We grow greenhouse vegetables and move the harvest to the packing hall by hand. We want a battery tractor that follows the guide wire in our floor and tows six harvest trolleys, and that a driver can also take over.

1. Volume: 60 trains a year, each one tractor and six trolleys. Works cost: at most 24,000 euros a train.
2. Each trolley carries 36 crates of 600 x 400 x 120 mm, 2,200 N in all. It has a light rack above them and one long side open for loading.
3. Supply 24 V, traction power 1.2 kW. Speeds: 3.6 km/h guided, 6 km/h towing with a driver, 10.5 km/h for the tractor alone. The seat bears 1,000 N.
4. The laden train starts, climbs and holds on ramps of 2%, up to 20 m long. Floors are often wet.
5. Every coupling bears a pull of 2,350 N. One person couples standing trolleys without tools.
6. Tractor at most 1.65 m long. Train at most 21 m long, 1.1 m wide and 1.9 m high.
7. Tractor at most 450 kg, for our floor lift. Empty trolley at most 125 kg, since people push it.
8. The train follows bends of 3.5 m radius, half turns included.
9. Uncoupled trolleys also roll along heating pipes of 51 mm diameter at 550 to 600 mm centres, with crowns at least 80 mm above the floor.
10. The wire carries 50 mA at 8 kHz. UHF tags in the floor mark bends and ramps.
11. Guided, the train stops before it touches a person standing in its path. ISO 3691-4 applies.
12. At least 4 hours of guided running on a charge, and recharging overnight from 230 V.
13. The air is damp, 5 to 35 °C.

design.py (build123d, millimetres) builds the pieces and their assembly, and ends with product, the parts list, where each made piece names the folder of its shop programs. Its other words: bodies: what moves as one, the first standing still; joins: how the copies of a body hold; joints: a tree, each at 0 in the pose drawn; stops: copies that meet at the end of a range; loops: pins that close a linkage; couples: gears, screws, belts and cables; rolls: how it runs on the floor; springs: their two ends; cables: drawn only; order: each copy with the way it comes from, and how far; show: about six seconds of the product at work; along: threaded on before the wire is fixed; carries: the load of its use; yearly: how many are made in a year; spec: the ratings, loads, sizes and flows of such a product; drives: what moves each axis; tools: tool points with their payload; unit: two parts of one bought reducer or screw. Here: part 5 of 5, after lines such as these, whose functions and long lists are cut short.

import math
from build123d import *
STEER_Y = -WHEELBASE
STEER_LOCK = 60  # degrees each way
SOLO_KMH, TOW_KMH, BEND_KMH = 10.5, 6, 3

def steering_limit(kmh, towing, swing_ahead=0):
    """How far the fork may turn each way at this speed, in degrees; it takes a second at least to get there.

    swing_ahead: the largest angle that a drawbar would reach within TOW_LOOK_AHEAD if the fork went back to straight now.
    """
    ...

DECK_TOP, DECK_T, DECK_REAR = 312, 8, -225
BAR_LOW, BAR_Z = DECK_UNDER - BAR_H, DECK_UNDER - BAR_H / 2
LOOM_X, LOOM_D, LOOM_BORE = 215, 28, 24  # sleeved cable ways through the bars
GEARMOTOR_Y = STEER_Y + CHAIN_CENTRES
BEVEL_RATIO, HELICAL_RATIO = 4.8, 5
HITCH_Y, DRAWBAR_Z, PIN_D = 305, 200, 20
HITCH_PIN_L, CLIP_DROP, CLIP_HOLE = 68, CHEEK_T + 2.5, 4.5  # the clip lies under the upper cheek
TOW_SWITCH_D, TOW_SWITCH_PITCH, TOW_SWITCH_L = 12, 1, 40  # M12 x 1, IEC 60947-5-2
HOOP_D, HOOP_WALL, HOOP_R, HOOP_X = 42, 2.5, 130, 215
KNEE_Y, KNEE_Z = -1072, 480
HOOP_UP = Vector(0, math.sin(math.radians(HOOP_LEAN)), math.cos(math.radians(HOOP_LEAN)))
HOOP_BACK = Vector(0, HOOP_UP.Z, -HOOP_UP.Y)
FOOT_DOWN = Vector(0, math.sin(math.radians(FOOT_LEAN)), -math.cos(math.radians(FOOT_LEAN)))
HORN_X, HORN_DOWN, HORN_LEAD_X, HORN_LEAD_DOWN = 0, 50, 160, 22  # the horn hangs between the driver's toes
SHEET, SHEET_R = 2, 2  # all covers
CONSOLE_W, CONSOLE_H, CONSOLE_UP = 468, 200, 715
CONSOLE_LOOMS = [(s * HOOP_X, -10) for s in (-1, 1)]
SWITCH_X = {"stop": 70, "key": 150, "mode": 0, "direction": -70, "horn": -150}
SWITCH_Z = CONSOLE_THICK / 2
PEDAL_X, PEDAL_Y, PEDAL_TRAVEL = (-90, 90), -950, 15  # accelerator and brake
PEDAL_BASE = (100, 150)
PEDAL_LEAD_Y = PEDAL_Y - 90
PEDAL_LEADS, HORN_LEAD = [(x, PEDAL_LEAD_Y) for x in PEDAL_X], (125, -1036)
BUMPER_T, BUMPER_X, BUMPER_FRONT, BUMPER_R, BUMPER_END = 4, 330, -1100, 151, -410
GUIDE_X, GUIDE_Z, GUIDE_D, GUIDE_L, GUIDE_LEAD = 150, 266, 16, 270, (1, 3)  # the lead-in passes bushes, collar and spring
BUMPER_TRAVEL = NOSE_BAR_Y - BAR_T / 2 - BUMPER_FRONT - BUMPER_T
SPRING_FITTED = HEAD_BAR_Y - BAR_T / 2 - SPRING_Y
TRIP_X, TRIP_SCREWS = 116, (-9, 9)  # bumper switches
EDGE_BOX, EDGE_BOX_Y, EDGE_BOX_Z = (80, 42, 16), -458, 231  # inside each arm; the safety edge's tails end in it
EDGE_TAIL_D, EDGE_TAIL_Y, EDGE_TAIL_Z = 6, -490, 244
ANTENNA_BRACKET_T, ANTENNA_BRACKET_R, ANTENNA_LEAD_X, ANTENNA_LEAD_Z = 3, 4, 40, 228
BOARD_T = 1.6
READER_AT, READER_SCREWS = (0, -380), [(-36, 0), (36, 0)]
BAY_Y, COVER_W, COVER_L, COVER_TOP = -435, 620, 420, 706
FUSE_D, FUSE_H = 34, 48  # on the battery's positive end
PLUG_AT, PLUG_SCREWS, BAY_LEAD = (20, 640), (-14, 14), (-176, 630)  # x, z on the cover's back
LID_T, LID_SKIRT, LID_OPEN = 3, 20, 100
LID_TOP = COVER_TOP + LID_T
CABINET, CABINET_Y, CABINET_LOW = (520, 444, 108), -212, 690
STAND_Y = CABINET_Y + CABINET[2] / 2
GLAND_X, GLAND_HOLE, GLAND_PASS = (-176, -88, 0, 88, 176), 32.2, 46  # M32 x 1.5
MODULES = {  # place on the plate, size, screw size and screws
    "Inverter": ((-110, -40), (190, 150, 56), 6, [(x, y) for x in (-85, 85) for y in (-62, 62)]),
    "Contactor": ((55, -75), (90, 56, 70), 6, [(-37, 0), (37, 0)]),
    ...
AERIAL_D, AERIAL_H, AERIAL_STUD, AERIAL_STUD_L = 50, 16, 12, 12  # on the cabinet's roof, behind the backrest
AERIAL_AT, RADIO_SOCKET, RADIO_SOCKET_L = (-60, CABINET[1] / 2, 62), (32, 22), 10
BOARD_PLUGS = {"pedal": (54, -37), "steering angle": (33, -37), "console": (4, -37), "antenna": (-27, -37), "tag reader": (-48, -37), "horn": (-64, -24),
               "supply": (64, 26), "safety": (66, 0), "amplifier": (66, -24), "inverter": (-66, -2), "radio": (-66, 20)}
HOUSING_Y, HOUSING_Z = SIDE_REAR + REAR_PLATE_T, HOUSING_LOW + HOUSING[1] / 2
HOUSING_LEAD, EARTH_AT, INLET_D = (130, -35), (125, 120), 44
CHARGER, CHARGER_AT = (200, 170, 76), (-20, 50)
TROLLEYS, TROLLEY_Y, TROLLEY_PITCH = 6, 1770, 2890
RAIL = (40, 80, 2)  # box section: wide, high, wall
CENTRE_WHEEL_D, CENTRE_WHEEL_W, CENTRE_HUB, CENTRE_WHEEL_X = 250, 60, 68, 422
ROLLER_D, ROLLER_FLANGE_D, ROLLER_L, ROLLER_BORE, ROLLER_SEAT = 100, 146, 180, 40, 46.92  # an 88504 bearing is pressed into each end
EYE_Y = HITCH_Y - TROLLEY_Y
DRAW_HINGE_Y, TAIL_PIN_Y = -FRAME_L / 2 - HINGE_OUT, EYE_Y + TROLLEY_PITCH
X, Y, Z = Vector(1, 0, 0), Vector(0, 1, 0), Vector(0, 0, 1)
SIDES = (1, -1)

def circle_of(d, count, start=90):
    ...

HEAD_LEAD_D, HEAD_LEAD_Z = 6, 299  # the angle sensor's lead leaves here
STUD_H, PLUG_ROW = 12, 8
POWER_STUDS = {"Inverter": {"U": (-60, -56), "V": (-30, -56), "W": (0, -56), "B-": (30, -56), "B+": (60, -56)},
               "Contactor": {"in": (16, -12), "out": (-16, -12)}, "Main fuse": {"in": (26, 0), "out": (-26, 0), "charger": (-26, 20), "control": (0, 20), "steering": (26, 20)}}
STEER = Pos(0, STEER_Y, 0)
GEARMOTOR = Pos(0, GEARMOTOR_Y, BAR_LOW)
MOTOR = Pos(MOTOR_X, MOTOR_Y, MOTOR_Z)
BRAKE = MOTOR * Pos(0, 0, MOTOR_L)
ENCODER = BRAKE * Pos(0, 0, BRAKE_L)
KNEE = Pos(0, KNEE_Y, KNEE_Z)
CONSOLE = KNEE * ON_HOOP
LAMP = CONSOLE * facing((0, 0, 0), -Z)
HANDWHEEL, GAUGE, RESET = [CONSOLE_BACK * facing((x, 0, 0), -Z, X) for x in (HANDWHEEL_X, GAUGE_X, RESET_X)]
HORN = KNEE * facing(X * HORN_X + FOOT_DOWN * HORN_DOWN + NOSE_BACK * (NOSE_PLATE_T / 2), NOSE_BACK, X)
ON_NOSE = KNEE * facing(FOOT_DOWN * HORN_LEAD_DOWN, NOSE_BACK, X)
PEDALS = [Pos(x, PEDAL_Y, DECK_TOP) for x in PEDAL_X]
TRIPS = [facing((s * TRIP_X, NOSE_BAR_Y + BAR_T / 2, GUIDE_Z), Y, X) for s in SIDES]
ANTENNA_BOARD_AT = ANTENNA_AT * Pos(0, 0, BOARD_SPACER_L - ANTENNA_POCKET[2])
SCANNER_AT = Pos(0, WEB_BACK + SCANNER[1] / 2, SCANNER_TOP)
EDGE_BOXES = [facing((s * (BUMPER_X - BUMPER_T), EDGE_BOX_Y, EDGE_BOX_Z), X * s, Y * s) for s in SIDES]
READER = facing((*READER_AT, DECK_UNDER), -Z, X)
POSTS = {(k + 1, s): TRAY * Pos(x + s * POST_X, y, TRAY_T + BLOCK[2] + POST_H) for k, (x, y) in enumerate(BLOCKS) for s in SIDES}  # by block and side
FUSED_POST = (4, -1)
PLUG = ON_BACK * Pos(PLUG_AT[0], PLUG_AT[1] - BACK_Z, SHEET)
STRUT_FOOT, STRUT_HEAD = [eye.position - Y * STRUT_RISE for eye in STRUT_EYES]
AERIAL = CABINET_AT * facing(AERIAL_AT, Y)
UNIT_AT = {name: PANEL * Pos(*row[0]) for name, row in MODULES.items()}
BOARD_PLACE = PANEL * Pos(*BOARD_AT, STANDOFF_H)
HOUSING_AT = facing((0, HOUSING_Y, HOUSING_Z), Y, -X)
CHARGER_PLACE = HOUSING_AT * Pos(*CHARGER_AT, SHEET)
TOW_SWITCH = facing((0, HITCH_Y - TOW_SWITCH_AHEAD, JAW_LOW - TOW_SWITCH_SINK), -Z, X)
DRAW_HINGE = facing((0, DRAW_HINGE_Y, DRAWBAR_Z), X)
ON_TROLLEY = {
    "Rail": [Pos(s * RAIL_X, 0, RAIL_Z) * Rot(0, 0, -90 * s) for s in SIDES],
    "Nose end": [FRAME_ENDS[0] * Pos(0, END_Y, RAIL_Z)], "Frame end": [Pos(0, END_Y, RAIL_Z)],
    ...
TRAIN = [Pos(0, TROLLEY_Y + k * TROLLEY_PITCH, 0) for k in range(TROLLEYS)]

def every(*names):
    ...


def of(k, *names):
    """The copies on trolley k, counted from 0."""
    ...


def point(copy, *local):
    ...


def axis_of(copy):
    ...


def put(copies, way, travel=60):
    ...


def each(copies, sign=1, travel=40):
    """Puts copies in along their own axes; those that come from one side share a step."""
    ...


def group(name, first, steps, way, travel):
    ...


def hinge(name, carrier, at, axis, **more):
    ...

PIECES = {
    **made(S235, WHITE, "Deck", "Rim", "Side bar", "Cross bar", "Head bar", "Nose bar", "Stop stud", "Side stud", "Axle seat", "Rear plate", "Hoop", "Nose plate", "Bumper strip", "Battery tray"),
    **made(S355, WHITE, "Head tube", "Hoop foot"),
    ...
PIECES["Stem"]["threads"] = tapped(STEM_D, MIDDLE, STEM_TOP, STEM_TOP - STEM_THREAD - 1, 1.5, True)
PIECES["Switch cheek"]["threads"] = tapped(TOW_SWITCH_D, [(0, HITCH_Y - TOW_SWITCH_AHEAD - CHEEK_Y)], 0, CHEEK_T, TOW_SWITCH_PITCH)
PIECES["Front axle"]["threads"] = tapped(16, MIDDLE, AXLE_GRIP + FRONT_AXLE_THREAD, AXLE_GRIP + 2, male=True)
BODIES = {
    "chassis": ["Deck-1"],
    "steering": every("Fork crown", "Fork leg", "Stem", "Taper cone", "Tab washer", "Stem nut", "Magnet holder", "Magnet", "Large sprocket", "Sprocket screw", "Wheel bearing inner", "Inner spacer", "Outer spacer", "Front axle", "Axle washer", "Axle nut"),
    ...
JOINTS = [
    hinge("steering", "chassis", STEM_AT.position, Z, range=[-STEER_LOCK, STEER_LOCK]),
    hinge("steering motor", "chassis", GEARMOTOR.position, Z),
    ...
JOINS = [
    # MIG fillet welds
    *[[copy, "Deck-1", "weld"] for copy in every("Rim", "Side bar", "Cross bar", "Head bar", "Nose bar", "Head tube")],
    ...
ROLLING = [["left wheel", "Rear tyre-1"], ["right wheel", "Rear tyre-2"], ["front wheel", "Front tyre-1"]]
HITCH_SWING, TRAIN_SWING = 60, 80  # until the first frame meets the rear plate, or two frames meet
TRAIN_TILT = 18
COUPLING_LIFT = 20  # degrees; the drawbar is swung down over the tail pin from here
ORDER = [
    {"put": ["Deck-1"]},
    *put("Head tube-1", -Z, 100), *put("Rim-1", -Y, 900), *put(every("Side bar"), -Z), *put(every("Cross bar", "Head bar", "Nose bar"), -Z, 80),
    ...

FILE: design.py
for k in range(TROLLEYS):
    n, trolley, drawbar = k + 1, f"trolley {k + 1}", f"drawbar {k + 1}"
    own = {name: of(k, name) for name in ON_TROLLEY}
    rails, ends, swing = own["Rail"], own["Nose end"] + own["Frame end"], TRAIN_SWING if k else HITCH_SWING
    moving = ("Hinge tube", "Drawbar", "Wheel centre", "Wheel tread", "Castor fork", "Castor wheel", "Roller", "Roller bearing outer", "Creep ring", "Push bar")
    BODIES[drawbar] = of(k, "Drawbar", "Hinge tube")
    BODIES[trolley] = of(k, *[name for name in ON_TROLLEY if name not in moving])
    JOINTS += [
        hinge(drawbar, f"trolley {k}" if k else "chassis", (TRAIN[k] * Pos(0, EYE_Y, DRAWBAR_Z)).position, Z, range=[-swing, swing], slack=True),  # a slotted eye, captive on its pin
        hinge(trolley, drawbar, (TRAIN[k] * DRAW_HINGE).position, X, range=[0, TRAIN_TILT], slack=True),
    ]
    for side, centre, tread in zip(("left", "right"), own["Wheel centre"], own["Wheel tread"]):
        BODIES[name := f"{side} centre wheel {n}"] = [centre, tread]
        JOINTS.append(hinge(name, trolley, point(centre, 0, 0, CENTRE_HUB / 2), X))
        ROLLING.append([name, tread])
    for bar in own["Push bar"]:  # it stands in its holes and lifts out
        BODIES[name := f"push bar {n}"] = [bar]
        JOINTS.append({"name": name, "type": "slide", "on": trolley, "moves": name, "at": point(bar, 0, 0, 0), "axis": [0, 0, 1], "range": [0, RAIL[1] + 10], "loose": True})
    outers, inners, roller_groups = own["Roller bearing outer"], own["Roller bearing inner"], []
    for i, (corner, fork, wheel, roller) in enumerate(zip("abcd", own["Castor fork"], own["Castor wheel"], own["Roller"])):
        swivel, rolls, rail_roller = f"castor {n}{corner}", f"castor wheel {n}{corner}", f"roller {n}{corner}"
        rings = own["Creep ring"][2 * i:2 * i + 2]
        BODIES |= {swivel: [fork], rolls: [wheel], rail_roller: [roller, *rings, *outers[2 * i:2 * i + 2]]}
        JOINTS += [hinge(swivel, trolley, point(fork, 0, 0, 0), Z), hinge(rolls, swivel, point(wheel, 0, 0, 0), X), hinge(rail_roller, trolley, point(roller, 0, 0, ROLLER_L / 2), X)]
        JOINS += [[race, roller, "press"] for race in outers[2 * i:2 * i + 2]]
        races = [step for j, s in ((2 * i, -1), (2 * i + 1, 1)) for copies in ([rings[j % 2]], [outers[j], inners[j]]) for step in put(copies, axis_of(roller) * s)]
        roller_groups.append(group(rail_roller, roller, races, axis_of(roller), ROLLER_L + 10))
    JOINS += [
        *[[copy, rail, "weld"] for copy in of(k, "Nose end", "Frame end", "End plate", "Bearer") for rail in rails],
        *[[copy, rail, "weld"] for copy, rail in zip(own["Outrigger"] + own["Axle lug"], rails * 3)],
        *[[guard, outrigger, "weld"] for guard, outrigger in zip(own["Guard"], own["Outrigger"])],
        *[[lug, *own["Centre axle"], "weld"] for lug in own["Axle lug"]],
        *[[socket, rails[0], "weld"] for socket in own["Socket"]], *[[nut, socket, "weld"] for nut, socket in zip(own["Weld nut"], own["Socket"])],
        *[[plug, own["Bearer"][i // 2], "press"] for i, plug in enumerate(own["Bearer plug"])],
        [*own["Hinge bracket"], ends[0], "weld"], [*own["Tail pad"], ends[1], "weld"], [*of(k, "Tail plate", "Tail pad"), "weld"], [*of(k, "Tail pin", "Tail plate"), "weld"], [*of(k, "Drawbar", "Hinge tube"), "weld"],
        *[[arm, post, "weld"] for arm, post in zip(own["Rack arm"], own["Post"])], [*of(k, "Tail clip", "Tail pin"), "snap"],
        *[[gusset, member, "weld"] for gusset, member in zip(own["Rack gusset"] * 2, of(k, "Post", "Rack arm"))],
        *[[rail, end, "weld"] for rail in own["Rack rail"] for end in own["Rack arm"]],
        *[[plug, arm, "press"] for plug, arm in zip(own["Rack plug"], own["Rack arm"])],
        *[[stack, *own["Load tray"], "rests"] for stack in own["Crate stack"]],
    ]
    *tow_bar, bring = group(f"tow bar {n}", own["Drawbar"], put(own["Hinge tube"], Y) + put(own["Hinge sleeve"], X, 140), -Y, 60)
    swung_down = {"put": bring["put"], "turn": {"at": list((TRAIN[k] * DRAW_HINGE).position), "axis": [1, 0, 0], "angle": -COUPLING_LIFT}, "path": [[0, 0, 70], [400, 0, 0]]}
    tow_bar += [swung_down if k else bring, *each(own["Hinge bolt"], travel=170), *each(own["Hinge nut"])]
    steps = [
        *put(ends[0], -Y), *put(ends[1], Y), *put(rails[1], -X), *put(own["End plate"], -Z), *put(own["Bearer"], Z),
        *put(own["Outrigger"][::2] + own["Socket"], X), *put(own["Outrigger"][1::2], -X), *each(own["Guard"] + own["Weld nut"]),
        *each(own["Axle lug"]), *put(own["Centre axle"], X, 800), *put(own["Hinge bracket"], -Y), *put(own["Tail pad"], Y), *put(own["Tail plate"], Y), *put(own["Tail pin"], Z), *each(own["Bearer plug"]),
        *[step for centre, tread in zip(own["Wheel centre"], own["Wheel tread"]) for step in put([centre, tread], axis_of(centre), 90)], *each(own["Wheel washer"]), *each(own["Circlip"]),
        *[step for castor in zip(own["Castor head"], own["Castor fork"], own["Castor wheel"]) for step in put(list(castor), -Z)],
        *[step for i, axle in enumerate(own["Roller axle"]) for step in group(f"rollers {n}.{i + 1}", axle, roller_groups[2 * i] + roller_groups[2 * i + 1], -Z, 120)], *each(own["Roller bolt"]),
        *put(own["Load tray"], Z), *each(own["Tray screw"]), *put(own["Push bar"], Z, 200),
        *group(f"rack {n}", own["Post"][0], [
            *put(own["Rack arm"][0], -X), *put(own["Rack rail"], Y), *put(own["Rack arm"][1], Y), *put(own["Post"][1], Y), *put(own["Rack gusset"], -X - Z), *each(own["Rack plug"])], Z, 200), *each(own["Post screw"]),
        {"put": own["Crate stack"], "path": [[0, 0, 45], [-600, 0, 0]]},
    ]
    if k:
        ORDER += [*group(f"cart {n}", rails[0], steps, Y, 120), *tow_bar, *put(of(k - 1, "Tail clip"), -X, 70)]
    else:
        ORDER += [*group(f"cart {n}", rails[0], steps + tow_bar, Y, 120), {"group": "drop pin", "steps": [{"put": ["Hitch pin-1"]}, *put("Pin handle-1", X, 70)]},
                  {"put": ["@drop pin"], "path": [[0, 0, HITCH_PIN_L + 4], [0, 75, 0], [0, 0, 800]]}, *put("Pin clip-1", -X, 70)]
ORDER += put(of(TROLLEYS - 1, "Tail clip"), -X, 70)


# ======== Cables
def cable(d, finish, start, *legs, moving=("chassis", 0)):
    """A cable from corner to corner, bent at 3.2 diameters; a leg is a point, or the coordinates that change. moving: the body that carries its first points, and how many."""
    corners = [Vector(start)]
    for leg in legs:
        last = corners[-1]
        corners.append(Vector(leg.get("x", last.X), leg.get("y", last.Y), leg.get("z", last.Z)) if isinstance(leg, dict) else Vector(leg))
    ways = [(b - a).normalized() for a, b in zip(corners, corners[1:])]
    through = [(corners[0], ways[0])]
    for corner, before, after in zip(corners[1:], ways, ways[1:]):
        half = math.radians(before.get_angle(after) / 2)
        reach, r = 3.2 * d * math.tan(half), 3.2 * d
        through += [(corner - before * reach, before), (corner + (after - before).normalized() * r * (1 / math.cos(half) - 1), (before + after).normalized()), (corner + after * reach, after)]
    through.append((corners[-1], ways[-1]))
    return {"d": d, "finish": finish, "through": [[moving[0] if k < moving[1] else "chassis", list(p), list(way)] for k, (p, way) in enumerate(through)]}


def at(place, *local):
    return (place * Pos(*local)).position


def lug(unit, name, side=-Z):
    """Where a lead's lug lies on a power stud."""
    return at(UNIT_AT[unit], *POWER_STUDS[unit][name], MODULES[unit][1][2] + STUD_H / 2) + side * 4


def pin(unit, x):
    """A place on the lower face of a unit's plug, or the upper face of the inverter's."""
    _, h, d = MODULES[unit][1]
    return at(UNIT_AT[unit], -x, 62 if unit == "Inverter" else 2 - h / 2, d + 5)


def upper_pin(x):
    """A place on the upper face of the safety relay's second plug."""
    return pin("Safety relay", x) + Z * (MODULES["Safety relay"][1][1] - 4)


def into(end, run):
    """The last legs to a terminal: across to a point at run from it, then in."""
    return [end + run, end]


def to_board(plug, y):
    """The last legs to a plug of the guidance board, level at y."""
    end = at(BOARD_PLACE, *BOARD_PLUGS[plug], BOARD_T + 2)
    return [(end.X, y, end.Z), end]


def post(k, side):
    return POSTS[k, side].position


def gland(k, x=0, y=0):
    """A place in one of the cabinet's glands."""
    return Vector(GLAND_X[k] + x, STAND_Y + y, CABINET_LOW)


def lane(side, y, x=0, z=0):
    """A place in the cable way under the deck."""
    return Vector(side * LOOM_X + x, y, BAR_Z + z)


def rise(side, x, z, place, turn_z):
    """Along the cable way to the deck's end, up behind the cover, and across to under a gland."""
    return [lane(side, place.Y - (2 * z if side < 0 else 0), x, z), {"z": turn_z}, (place.X, place.Y, turn_z + 130)]


def signal(plug, side, x, z, u, v):
    """From the cable way through the middle gland, and up behind the power leads to the guidance board."""
    place = gland(2, u, v)
    return [*rise(side, x, z, place, 400 + 2 * z), {"z": 712}, {"y": place.Y - 22, "z": 745}, {"z": 880}, {"y": place.Y + 10, "z": 965}, *to_board(plug, place.Y + 10)]


def to_relay(x, y, z, row=0):
    """The last legs to the safety relay's lower plug: across to under it at y and z, then up."""
    end = pin("Safety relay", x) + Y * row * PLUG_ROW
    return [(end.X, y, z), *into(end, Z * -30)] if y != end.Y else into(end, Z * (z - end.Z))


def down_leg(side, d):
    """From inside the console, down a leg of the hoop and through the deck."""
    hole, knee = at(CONSOLE, -side * HOOP_X, CONSOLE_LOOMS[0][1], -HOOP_D / 2), at(KNEE, side * HOOP_X, 0, 0)
    return [hole - HOOP_BACK * (d + 4), knee + HOOP_UP * 100 - HOOP_BACK * (d + 4), knee, knee + FOOT_DOWN * ((KNEE_Z - BAR_Z) / -FOOT_DOWN.Z)]


def switch(name, x=0, back=0):
    return at(CONSOLE, SWITCH_X[name] + x, CONSOLE_H / 2 - 40 - back, SWITCH_Z)


def jumper(a, b):
    s = math.copysign(5, SWITCH_X[b] - SWITCH_X[a])
    return cable(4, GREY, switch(a, s), switch(a, s, 22), switch(b, -s, 22), switch(b, -s))


RED, DARK, GREY, ORANGE = "red rubber", "black rubber", "grey rubber", "orange rubber"
BAY_GLAND = Vector(BAY_LEAD[0], BAY_Y + COVER_L / 2, BAY_LEAD[1])
PHASES = list(zip("UVW", circle_of(10, 3, 0), (-26, 0, 26), (530, 550, 570)))
FRONT_RUN = -120  # the plane in which the cabinet's control leads run

# Rails
#   24 V traction: battery, 180 Ah, 200 A peak; 200 A fuse on its terminal, plug, 160 A fuse and contactor to the inverter, 25 mm2.
#   24 V steering: the fuse block's 20 A way to the steering amplifier, 2.5 mm2.
#   24 V control: its 10 A way to converter and safety relay, 1.5 mm2; the key switches converter and battery gauge on. The charger feeds 20 A in through the 30 A way, 4 mm2.
#   12 V, 5 A: converter to the guidance board, and from there to horn, lamp, antenna, tag reader and radio.
#   5 V, 0.15 A: the guidance board's regulator, for angle sensor, accelerator and hand encoder. The brake pedal has the inverter's own 5 V.
#   230 V: only inside the sealed charger, whose earth is bonded to the rear housing.
# Loads and inputs
#   Traction motor: inverter studs U, V, W, three leads of 16 mm2.    Brake, 1.3 A: the inverter's brake output, brake cable.
#   Motor encoder: one output to the inverter, one to the safety relay.  Steering motor: steering amplifier, 2 x 2.5 mm2 in the right cable way.
#   Angle sensor, accelerator, antenna, tag reader, horn: a latching plug each on the guidance board, no two with the same number of ways.
#   Brake pedal: the inverter's brake input, by the left cable way; both tracks go on to the safety relay in the enable cable.
#   Selectors, horn button, both tracks of the hand encoder, lamp: the board's console plug, console cable in the left leg.
#   Inverter, steering amplifier, radio: CAN from the guidance board.    Aerial: a coaxial lead through the cabinet's roof.
# Safety relay
#   In: stop button, key, reset button and the selectors' second contacts by the stop cable in the right leg; bumper switches and safety edge in the right
#   cable way; scanner in the left; tow switch; seat switch; charger interlock; motor speed; from the board its watchdog and both tracks of accelerator, handwheel and angle.
#   Out: inverter enable, contactor coil, the amplifier's torque-off input, 24 V and choice of field to the scanner, and run and solo signals to the board.
#   It stops the train for the stop button, scanner, bumper, safety edge, mains on the charger, tracks that disagree or leave 0.5 to 4.5 V, a fork that doesn't follow
#   the handwheel, or a watchdog that ceases, as it does when the guide wire is lost. After stop button, bumper or edge, only the reset button starts it again.
#   Towing: set by the tow switch or a fault in it, and cleared only after 3 s at rest with an empty jaw. The train backs 0.15 m at a time, to free the pin.
#   Guided: forward only, 3.6 km/h; it trips at 4, or at 2 when steered past 10 degrees. Floor tags set 1.5 km/h ahead of bends and slopes.
#   Manual: only with the seat taken; 10.5 km/h solo, 6 towing, and 3 towing past 10 degrees of steering or, by the floor tags, on slopes. Scanner and bumper are muted in reverse only.
# Steering
#   The board holds the fork within steering_limit for the measured speed, in a stop too, and takes a second at least from straight ahead to that limit:
#   solo 8 degrees at 10.5 km/h, 23 at 6 and 60 at 3. A handwheel turned further first slows the drive. Should the board fail, the relay cuts the steering torque
#   at 2 m/s2 within 50 ms and the worm holds: 13.7 degrees and 2.6 m/s2 at most, at 10.5 km/h.
#   Towing, the lock is 20 degrees (radius 2.2 m), and the relay trips at 21: held there, a U-turn would swing the first drawbar 48 degrees of its 60, and the others 77 of their 80.
#   From steering angle and distance the board reckons each drawbar's swing ahead, and eases the lock so that none passes 65 degrees: to about 14 in a full circle.
# Brakes
#   With the accelerator released, and in every stop, the inverter brakes with 600 N, under the 650 N that the rear tyres pass on a wet floor; in bends with 400 N,
#   which leaves 510 N of side grip against the 300 N that the train pushes. Running straight, the brake pedal raises it to 1,200 N, eased off when the wheels slip.
#   With 350 N of rolling drag and 0.15 s of delay, 2,400 kg stand from 6 km/h in 3.8 m, or 2.4 m on the pedal (3.3 m down 2%); from 4 km/h in 1.7 m; and in a bend
#   from 3 km/h in 1.2 m. The tractor alone stands from 10.5 km/h in 3.4 m, or 2 m on the pedal.
#   At rest, or if the speed doesn't fall, contactor, steering and spring brake drop; its 585 N lock no wheel on a wet floor, and hold the 470 N of a 2% slope.
#   The scanner's field is longer than the stop: 4 m above 4 km/h, 2.5 m below, and 1.5 m in bends. It is 1.4 m wide, reaches 1.3 m inward in bends, turns with the steering and takes in both flanks.
CABLES = [
    # battery
    *[cable(10, DARK, a, {"z": 635}, {"x": b.X, "y": b.Y}, b) for a, b in ((post(1, -1), post(2, -1)), (post(2, 1), post(3, -1)), (post(3, 1), post(4, 1)))],
    cable(10, RED, post(*FUSED_POST) + Vector(FUSE_D / 2, 0, 38), {"x": 150}, *into(at(PLUG, 55, -12, 13), X * 75)),
    cable(10, DARK, post(1, 1), {"z": PLUG_AT[1] + 12}, {"x": 150}, *into(at(PLUG, 55, 12, 13), X * 75)),
    cable(10, RED, at(PLUG, -55, -12, 13), {"x": -65}, {"x": -115, "y": -300, "z": BAY_GLAND.Z}, {"x": BAY_GLAND.X - 5.5}, {"y": STAND_Y}, {"z": 740}, *into(lug("Main fuse", "in"), Z * -40)),
    cable(10, DARK, at(PLUG, -55, 12, 13), {"x": -60}, {"x": -100, "y": -285, "z": BAY_GLAND.Z + 12}, {"x": BAY_GLAND.X + 5.5, "y": -300, "z": BAY_GLAND.Z}, {"y": STAND_Y}, {"z": 750}, *into(lug("Inverter", "B-"), Z * -78)),
    # power in the cabinet, and the motor's phases
    cable(10, RED, lug("Main fuse", "out"), {"z": 790}, *into(lug("Contactor", "in"), Z * -47)),
    cable(10, RED, lug("Contactor", "out"), {"z": 790}, *into(lug("Inverter", "B+"), Z * -38)),
    *[cable(8, ORANGE, lug("Inverter", name), {"z": 800}, gland(3, u, -v) + Z * 30, {"z": z + 50}, *into(at(MOTOR, -108, y, 139), Z * (z - 490))) for name, (u, v), y, z in PHASES],
    cable(5, DARK, at(BRAKE, 0, -72, 40), {"y": -20}, gland(4, -4) - Z * 60, {"z": 730}, {"x": 216, "z": 780}, {"z": 985}, *into(pin("Inverter", 22), Z * 35)),
    cable(5, GREY, at(ENCODER, 0, -27, 14), {"y": -20}, gland(4, 4) - Z * 60, {"z": 725}, {"x": 226, "z": 775}, {"z": 995}, *into(pin("Inverter", 12), Z * 45)),
    cable(4, GREY, at(ENCODER, -8, -25.8, 14), {"y": 20}, {"x": 20, "y": -60}, gland(2, -3, 7.5) - Z * 55, {"z": 715}, {"x": -30, "y": FRONT_RUN + 4, "z": 745}, *to_relay(12, FRONT_RUN + 4, 850)),
    # charger: its output, interlock and earth
    *[cable(5, finish, at(CHARGER_PLACE, CHARGER[0] / 2, -40, 40 + s * 4), {"x": -HOUSING_LEAD[0] + s * 4}, {"z": HOUSING_Z + HOUSING_LEAD[1]}, {"y": 100}, gland(1, s * 4, 6) - Z * 120, {"z": 725}, {"y": -138, "z": 750}, {"x": x, "z": z}, *into(end, run))
      for finish, s, x, z, end, run in ((RED, -1, -122, 805, lug("Main fuse", "charger", X), X * 26), (DARK, 1, -20, 770, lug("Inverter", "B-", Y * 1.5), Vector(0, 20, -20)))],
    cable(4, GREY, at(CHARGER_PLACE, CHARGER[0] / 2, -20, 24), {"x": -HOUSING_LEAD[0]}, {"z": HOUSING_Z + HOUSING_LEAD[1] + 7}, {"y": 140}, gland(0, 0, 8) - Z * 120, {"z": 715}, *to_relay(-12, -137, 770)),
    cable(3, "green rubber", at(CHARGER_PLACE, CHARGER[0] / 2, 30, 20), at(HOUSING_AT, EARTH_AT[0], CHARGER_AT[1] + 30, 12), at(HOUSING_AT, EARTH_AT[0], EARTH_AT[1] - 4, SHEET + 2)),
    # control supply, safety outputs and CAN
    cable(4, RED, lug("Main fuse", "control", Z), {"z": 892}, {"x": -122, "z": 905}, {"z": 985}, *into(pin("Converter", 12), Z * -18)),
    cable(4, DARK, lug("Inverter", "B-", Z), {"z": 860}, {"x": 20, "y": FRONT_RUN, "z": 900}, {"x": -100, "z": 990}, *into(pin("Converter", 4), Z * -33)),
    cable(5, GREY, pin("Converter", 20), {"z": 1000}, {"x": -100, "y": -150}, *to_board("supply", -150)),
    cable(4, RED, pin("Converter", -14), {"z": 1000}, *into(upper_pin(-20), Z * 27)),
    cable(4, DARK, pin("Safety relay", 20), {"z": 865}, at(UNIT_AT["Contactor"], 30, 12, 65)),
    cable(4, DARK, upper_pin(4), {"z": 1002}, {"x": -140, "y": FRONT_RUN + 6}, {"x": 20}, *into(pin("Inverter", -22), Z * 25)),
    cable(4, DARK, upper_pin(20), {"z": 990}, {"x": -135}, {"z": 892}, {"x": -100, "y": -150}, *into(pin("Steering amplifier", 4), Z * -21)),
    cable(5, GREY, upper_pin(-8), {"z": 1020}, {"x": -110, "y": -128}, *to_board("safety", -128)),
    cable(4, RED, lug("Main fuse", "steering", Z), {"z": 892}, {"x": -170, "y": -190}, {"x": -80}, *into(pin("Steering amplifier", 12), Z * -21)),
    cable(4, DARK, lug("Inverter", "B-", -X), {"x": 64}, {"x": 40, "z": 893}, {"x": 0}, *into(pin("Steering amplifier", 20), Z * -20)),
    cable(4, GREY, pin("Steering amplifier", -4), {"z": 898}, {"x": -100, "y": -136}, {"z": 1000}, *to_board("amplifier", -136)),
    cable(4, GREY, pin("Inverter", -6), {"z": 1000}, *to_board("inverter", -141)),
    cable(4, GREY, pin("Radio", -14), {"z": 1004}, {"x": 96, "y": -160}, *to_board("radio", -160)),
    # right cable way
    cable(7, DARK, at(GEARMOTOR, -174, 28, 29), lane(-1, GEARMOTOR_Y + 28, 7, -1), *rise(-1, 7, -1, gland(1, 0, -7), 470), {"z": 725}, {"x": -104, "y": -178, "z": 770}, {"z": 865}, *into(pin("Steering amplifier", -19), Z * -16)),
    cable(6, "yellow rubber", switch("key", 5), switch("key", 5, 40), at(CONSOLE, HOOP_X, CONSOLE_LOOMS[1][1], 44), *down_leg(-1, 6), *rise(-1, 0, 0, gland(1, -7, 0), 500), {"z": 720},
          {"x": -110, "y": -132, "z": 750}, *to_relay(-4, -137, 790)),
    cable(5, DARK, at(TRIPS[1], 0, 0, 12), {"y": -1000}, {"z": GUIDE_Z - 32}, lane(-1, -960, -7, -40), lane(-1, -900, -7), lane(-1, -152, -7), {"z": 440}, (-110, -150, 520), gland(1, 7, -2) - Z * 140, {"z": 720},
          {"x": -62, "y": -142, "z": 728}, {"x": -80, "y": -126, "z": 760}, *to_relay(4, -126, 825)),
    cable(5, DARK, at(TRIPS[0], 0, -8, 12), {"y": -1002}, {"x": -TRIP_X}, at(TRIPS[1], 0, -8, 12)),
    cable(4, DARK, at(PEDALS[0], 0, -PEDAL_BASE[1] / 2, 18), {"y": PEDAL_LEAD_Y}, {"z": 288}, {"y": -1000}, lane(-1, -960, 0, 14), lane(-1, -900, 0, 7), *signal("pedal", -1, 0, 7, -7, -3)),
    cable(3, GREY, at(STEER, -19.5, 0, DECK_TOP - 4), {"x": -29.5, "z": HEAD_LEAD_Z}, {"x": -60}, lane(-1, STEER_Y, 0, -7), *signal("steering angle", -1, 0, -7, -7, 4)),
    # left cable way
    cable(8, GREY, switch("horn", -4), switch("horn", -4, 36), at(CONSOLE, -HOOP_X, CONSOLE_LOOMS[0][1], 44), *down_leg(1, 8), *signal("console", 1, 0, 0, 0, 0)),
    cable(5, DARK, at(HORN, 35, 0, 21), at(ON_NOSE, HORN_LEAD_X, 0, 30), at(ON_NOSE, HORN_LEAD_X, 0, -30), at(KNEE, HORN_LEAD_X - 10, -12, -120), (*HORN_LEAD, 345), {"z": 289}, {"y": -995},
          lane(1, -960, 7, 15), lane(1, -900, 7, 4), *signal("horn", 1, 7, 4, 7.5, 0)),
    cable(5, GREY, at(ANTENNA_BOARD_AT, ANTENNA_LEAD_X, 0, BOARD_T + 2), {"z": ANTENNA_LEAD_Z}, {"y": -992}, lane(1, -980, -7, -46), lane(1, -900, -7, -4), *signal("antenna", 1, -7, -4, 1, -7.5)),
    cable(5, GREY, at(READER, 45, 0, 16), lane(1, READER_AT[1], -14, 14), *signal("tag reader", 1, -14, 14, 3, 7.5)),
    cable(4, DARK, at(PEDALS[1], 0, -PEDAL_BASE[1] / 2, 18), {"y": PEDAL_LEAD_Y}, {"z": 288}, {"y": -985}, lane(1, -950, -4, 14), lane(1, -900, -4, 7), *rise(1, -4, 7, gland(4, -4, -6), 450),
          {"z": 722}, {"x": 236, "z": 770}, {"z": 1005}, *into(pin("Inverter", 3), Z * 55)),
    cable(6, "yellow rubber", SCANNER_AT.position, {"z": 238}, lane(1, -965, 4, -36), lane(1, -900, 4, -7), *rise(1, 4, -7, gland(4, 2, -7), 460),
          {"z": 728}, {"x": 130, "y": FRONT_RUN + 2, "z": 735}, {"x": -120}, *to_relay(-12, FRONT_RUN + 2, 800, row=1)),
    # safety edge: a tail into each box; the left holds the end resistor, and the lead from the right has slack for the bumper's stroke
    *[cable(3, DARK, (s * BUMPER_X, EDGE_TAIL_Y, EDGE_TAIL_Z), {"x": s * (BUMPER_X - BUMPER_T)}, moving=("bumper", 2)) for s in SIDES],
    cable(4, DARK, at(EDGE_BOXES[1], -EDGE_BOX[0] / 2, -8, -EDGE_BOX[2] / 2), {"y": -392}, {"x": -272, "y": -370, "z": 212}, lane(-1, -345, -14, -50), lane(-1, -290, -14, 0), lane(-1, STAND_Y - 5, -14, 0),
          {"z": 430}, gland(1, -6, -5) - Z * 130, {"z": 718}, {"x": -120, "y": FRONT_RUN - 6, "z": 745}, *to_relay(0, FRONT_RUN - 6, 810, row=1), moving=("bumper", 4)),
    # tow switch, under the rear plate's edge and up its front
    cable(4, DARK, at(TOW_SWITCH, 0, 5, TOW_SWITCH_L - 5), {"y": 240}, {"x": -175}, {"y": 180}, {"z": 400}, (gland(1, 0, 0).X, 100, 440), gland(1, 0, 0) - Z * 150, {"z": 735},
          {"x": -105, "y": FRONT_RUN - 4, "z": 770}, *to_relay(12, FRONT_RUN - 4, 835, row=1)),
    # aerial
    cable(3, DARK, at(UNIT_AT["Radio"], *RADIO_SOCKET, MODULES["Radio"][1][2] + RADIO_SOCKET_L), {"y": AERIAL.position.Y}, {"x": AERIAL.position.X}, at(AERIAL, 0, 0, -AERIAL_STUD_L)),
    # seat switch; its lead runs along the lid's hinge
    cable(4, DARK, (0, BAY_Y, LID_TOP), {"z": COVER_TOP - 12}, {"x": -295, "y": BAY_Y - 100}, {"y": -310, "z": 680}, {"x": BAY_GLAND.X, "y": -270, "z": BAY_GLAND.Z + 8}, {"y": -180},
          gland(0, 0, -8) - Z * 38, {"z": 712}, {"x": -205, "z": 740}, *to_relay(-20, -137, 790), moving=("lid", 7)),
    # in the console
    jumper("key", "stop"), jumper("stop", "mode"), jumper("mode", "direction"), jumper("direction", "horn"),
    cable(4, DARK, at(LAMP, 0, 0, -18) + HOOP_UP * 9.5, at(CONSOLE, 0, 70, 18), at(CONSOLE, 0, 70, SWITCH_Z - 9.5)),
    cable(4, GREY, at(HANDWHEEL, 0, 0, -28) + X * 9.5, at(CONSOLE, -30, 9, 45), at(CONSOLE, -30, 70, SWITCH_Z), at(CONSOLE, -9.5, 70, SWITCH_Z)),
    *[cable(4, GREY, at(unit, 0, 0, -26) + X * s * 9.5, at(CONSOLE, s * 105, 9, 42), at(CONSOLE, s * 105, 50, 42), at(CONSOLE, s * 105, 70, SWITCH_Z), at(CONSOLE, x, 70, SWITCH_Z))
      for unit, s, x in ((GAUGE, 1, SWITCH_X["key"] - 9.5), (RESET, -1, SWITCH_X["direction"] - 9.5))],
]

SWERVE, HAND_RATIO = steering_limit(BEND_KMH, towing=True), 4.5  # degrees of steering, and of handwheel for each
TRACTOR_GRAMS = 375000
TROLLEY_GRAMS = 113000

product = {
    "name": "Wire-guided greenhouse tow tractor with harvest trolleys",
    "yearly": 60,
    "pieces": PIECES,
    "bodies": BODIES,
    "joins": JOINS,
    "joints": JOINTS,
    "stops": [
        {"joint": "steering", "at": STEER_LOCK, "between": ["Fork crown-1", "Stop stud-1"]},
        {"joint": "steering", "at": -STEER_LOCK, "between": ["Fork crown-1", "Stop stud-2"]},
        {"joint": "bumper", "at": 0, "between": ["Collar-1", "Nose bar-1"]},
        {"joint": "bumper", "at": BUMPER_TRAVEL, "between": ["Bumper strip-1", "Nose bar-1"]},
        {"joint": "lid", "at": 0, "between": ["Lid-1", "Cover-1"]},
        {"joint": "lid", "at": LID_OPEN, "between": ["Hinge flap-1", "Hinge leaf-1"]},
        {"joint": "pedal", "at": PEDAL_TRAVEL, "between": ["Pedal treadle-1", "Pedal base-1"]},
        {"joint": "brake pedal", "at": PEDAL_TRAVEL, "between": ["Pedal treadle-2", "Pedal base-2"]},
    ],
    "loops": [{"between": ["strut tube", "lid"], "at": list(STRUT_HEAD), "axis": [0, 1, 0]}],
    "couples": [
        {"follows": "steering motor", "drive": "steering", "between": ["Small sprocket-1", "Large sprocket-1"], "belt": "Chain-1"},
        # The wheels follow the differential's cage as on a straight run; in a bend its bevels let them differ
        {"follows": "left wheel", "drive": "rear drive", "ratio": 1, "between": ["Half shaft-1", "Differential-1"], "unit": True},
        {"follows": "right wheel", "drive": "rear drive", "ratio": 1, "between": ["Half shaft-2", "Differential-1"], "unit": True},
        {"follows": "countershaft", "drive": "rear drive", "ratio": -HELICAL_RATIO, "between": ["Countershaft-1", "Differential-1"], "unit": True},
        {"follows": "traction motor", "drive": "countershaft", "ratio": BEVEL_RATIO, "between": ["Input shaft-1", "Countershaft-1"], "unit": True},
    ],
    "drives": [
        {"joint": "steering", "by": ["Gearmotor case-1", "Gearmotor shaft-1"], "rated": 34, "peak": 70, "speed": 60},
        {"joint": "rear drive", "by": ["Motor stator-1", "Motor rotor-1"], "rated": 132, "peak": 485, "speed": 815, "brake": True},
    ],
    "tools": [{"on": "Hitch pin-1", "at": [0, HITCH_Y, DRAWBAR_Z], "payload_kg": 25}],
    "springs": [{"copy": copy, "from": ["bumper", point(copy, 0, 0, 0)], "to": ["chassis", point(copy, 0, 0, SPRING_FITTED)]} for copy in every("Bumper spring")],
    "rolls": {"along": [0, -1, 0], "wheels": ROLLING, "driven_by": "left wheel"},
    "cables": CABLES,
    "order": ORDER,
    "show": [
        {"move": {"rear drive": 340, "pedal": PEDAL_TRAVEL}, "seconds": 1.5},
        {"move": {"rear drive": 500, "steering": SWERVE, "handwheel": HAND_RATIO * SWERVE, "drawbar 1": 4, "drawbar 2": -4}, "seconds": 1.2},
        {"move": {"rear drive": 740, "steering": -SWERVE, "handwheel": -HAND_RATIO * SWERVE, "drawbar 1": -4, "drawbar 2": 4}, "seconds": 2},
        {"move": {"rear drive": 900, "steering": 0, "handwheel": 0, "drawbar 1": 0, "drawbar 2": 0}, "seconds": 1.2},
        {"move": {"rear drive": 950, "pedal": 0, "brake pedal": PEDAL_TRAVEL}, "seconds": 0.8},
        {"move": {"bumper": BUMPER_TRAVEL}, "seconds": 0.4},
        {"move": {"bumper": 0, "brake pedal": 0}, "seconds": 0.4},
    ],
    "carries": [{"on": ["Seat-1"], "newtons": 1000}, {"on": ["Load tray-1"], "newtons": 2200}],
    "spec": {
        "grams": TRACTOR_GRAMS + TROLLEYS * TROLLEY_GRAMS,
        "volts": 24, "watts": 1200,
        "loads": [{"on": "Hitch pin-1", "newtons": 2350, "way": [0, 1, 0], "at": [0, HITCH_Y, DRAWBAR_Z]},
                  {"on": "Tail pin-1", "newtons": 2350, "way": [0, 1, 0], "at": [0, TROLLEY_Y + TAIL_PIN_Y, DRAWBAR_Z]}],
    },
}
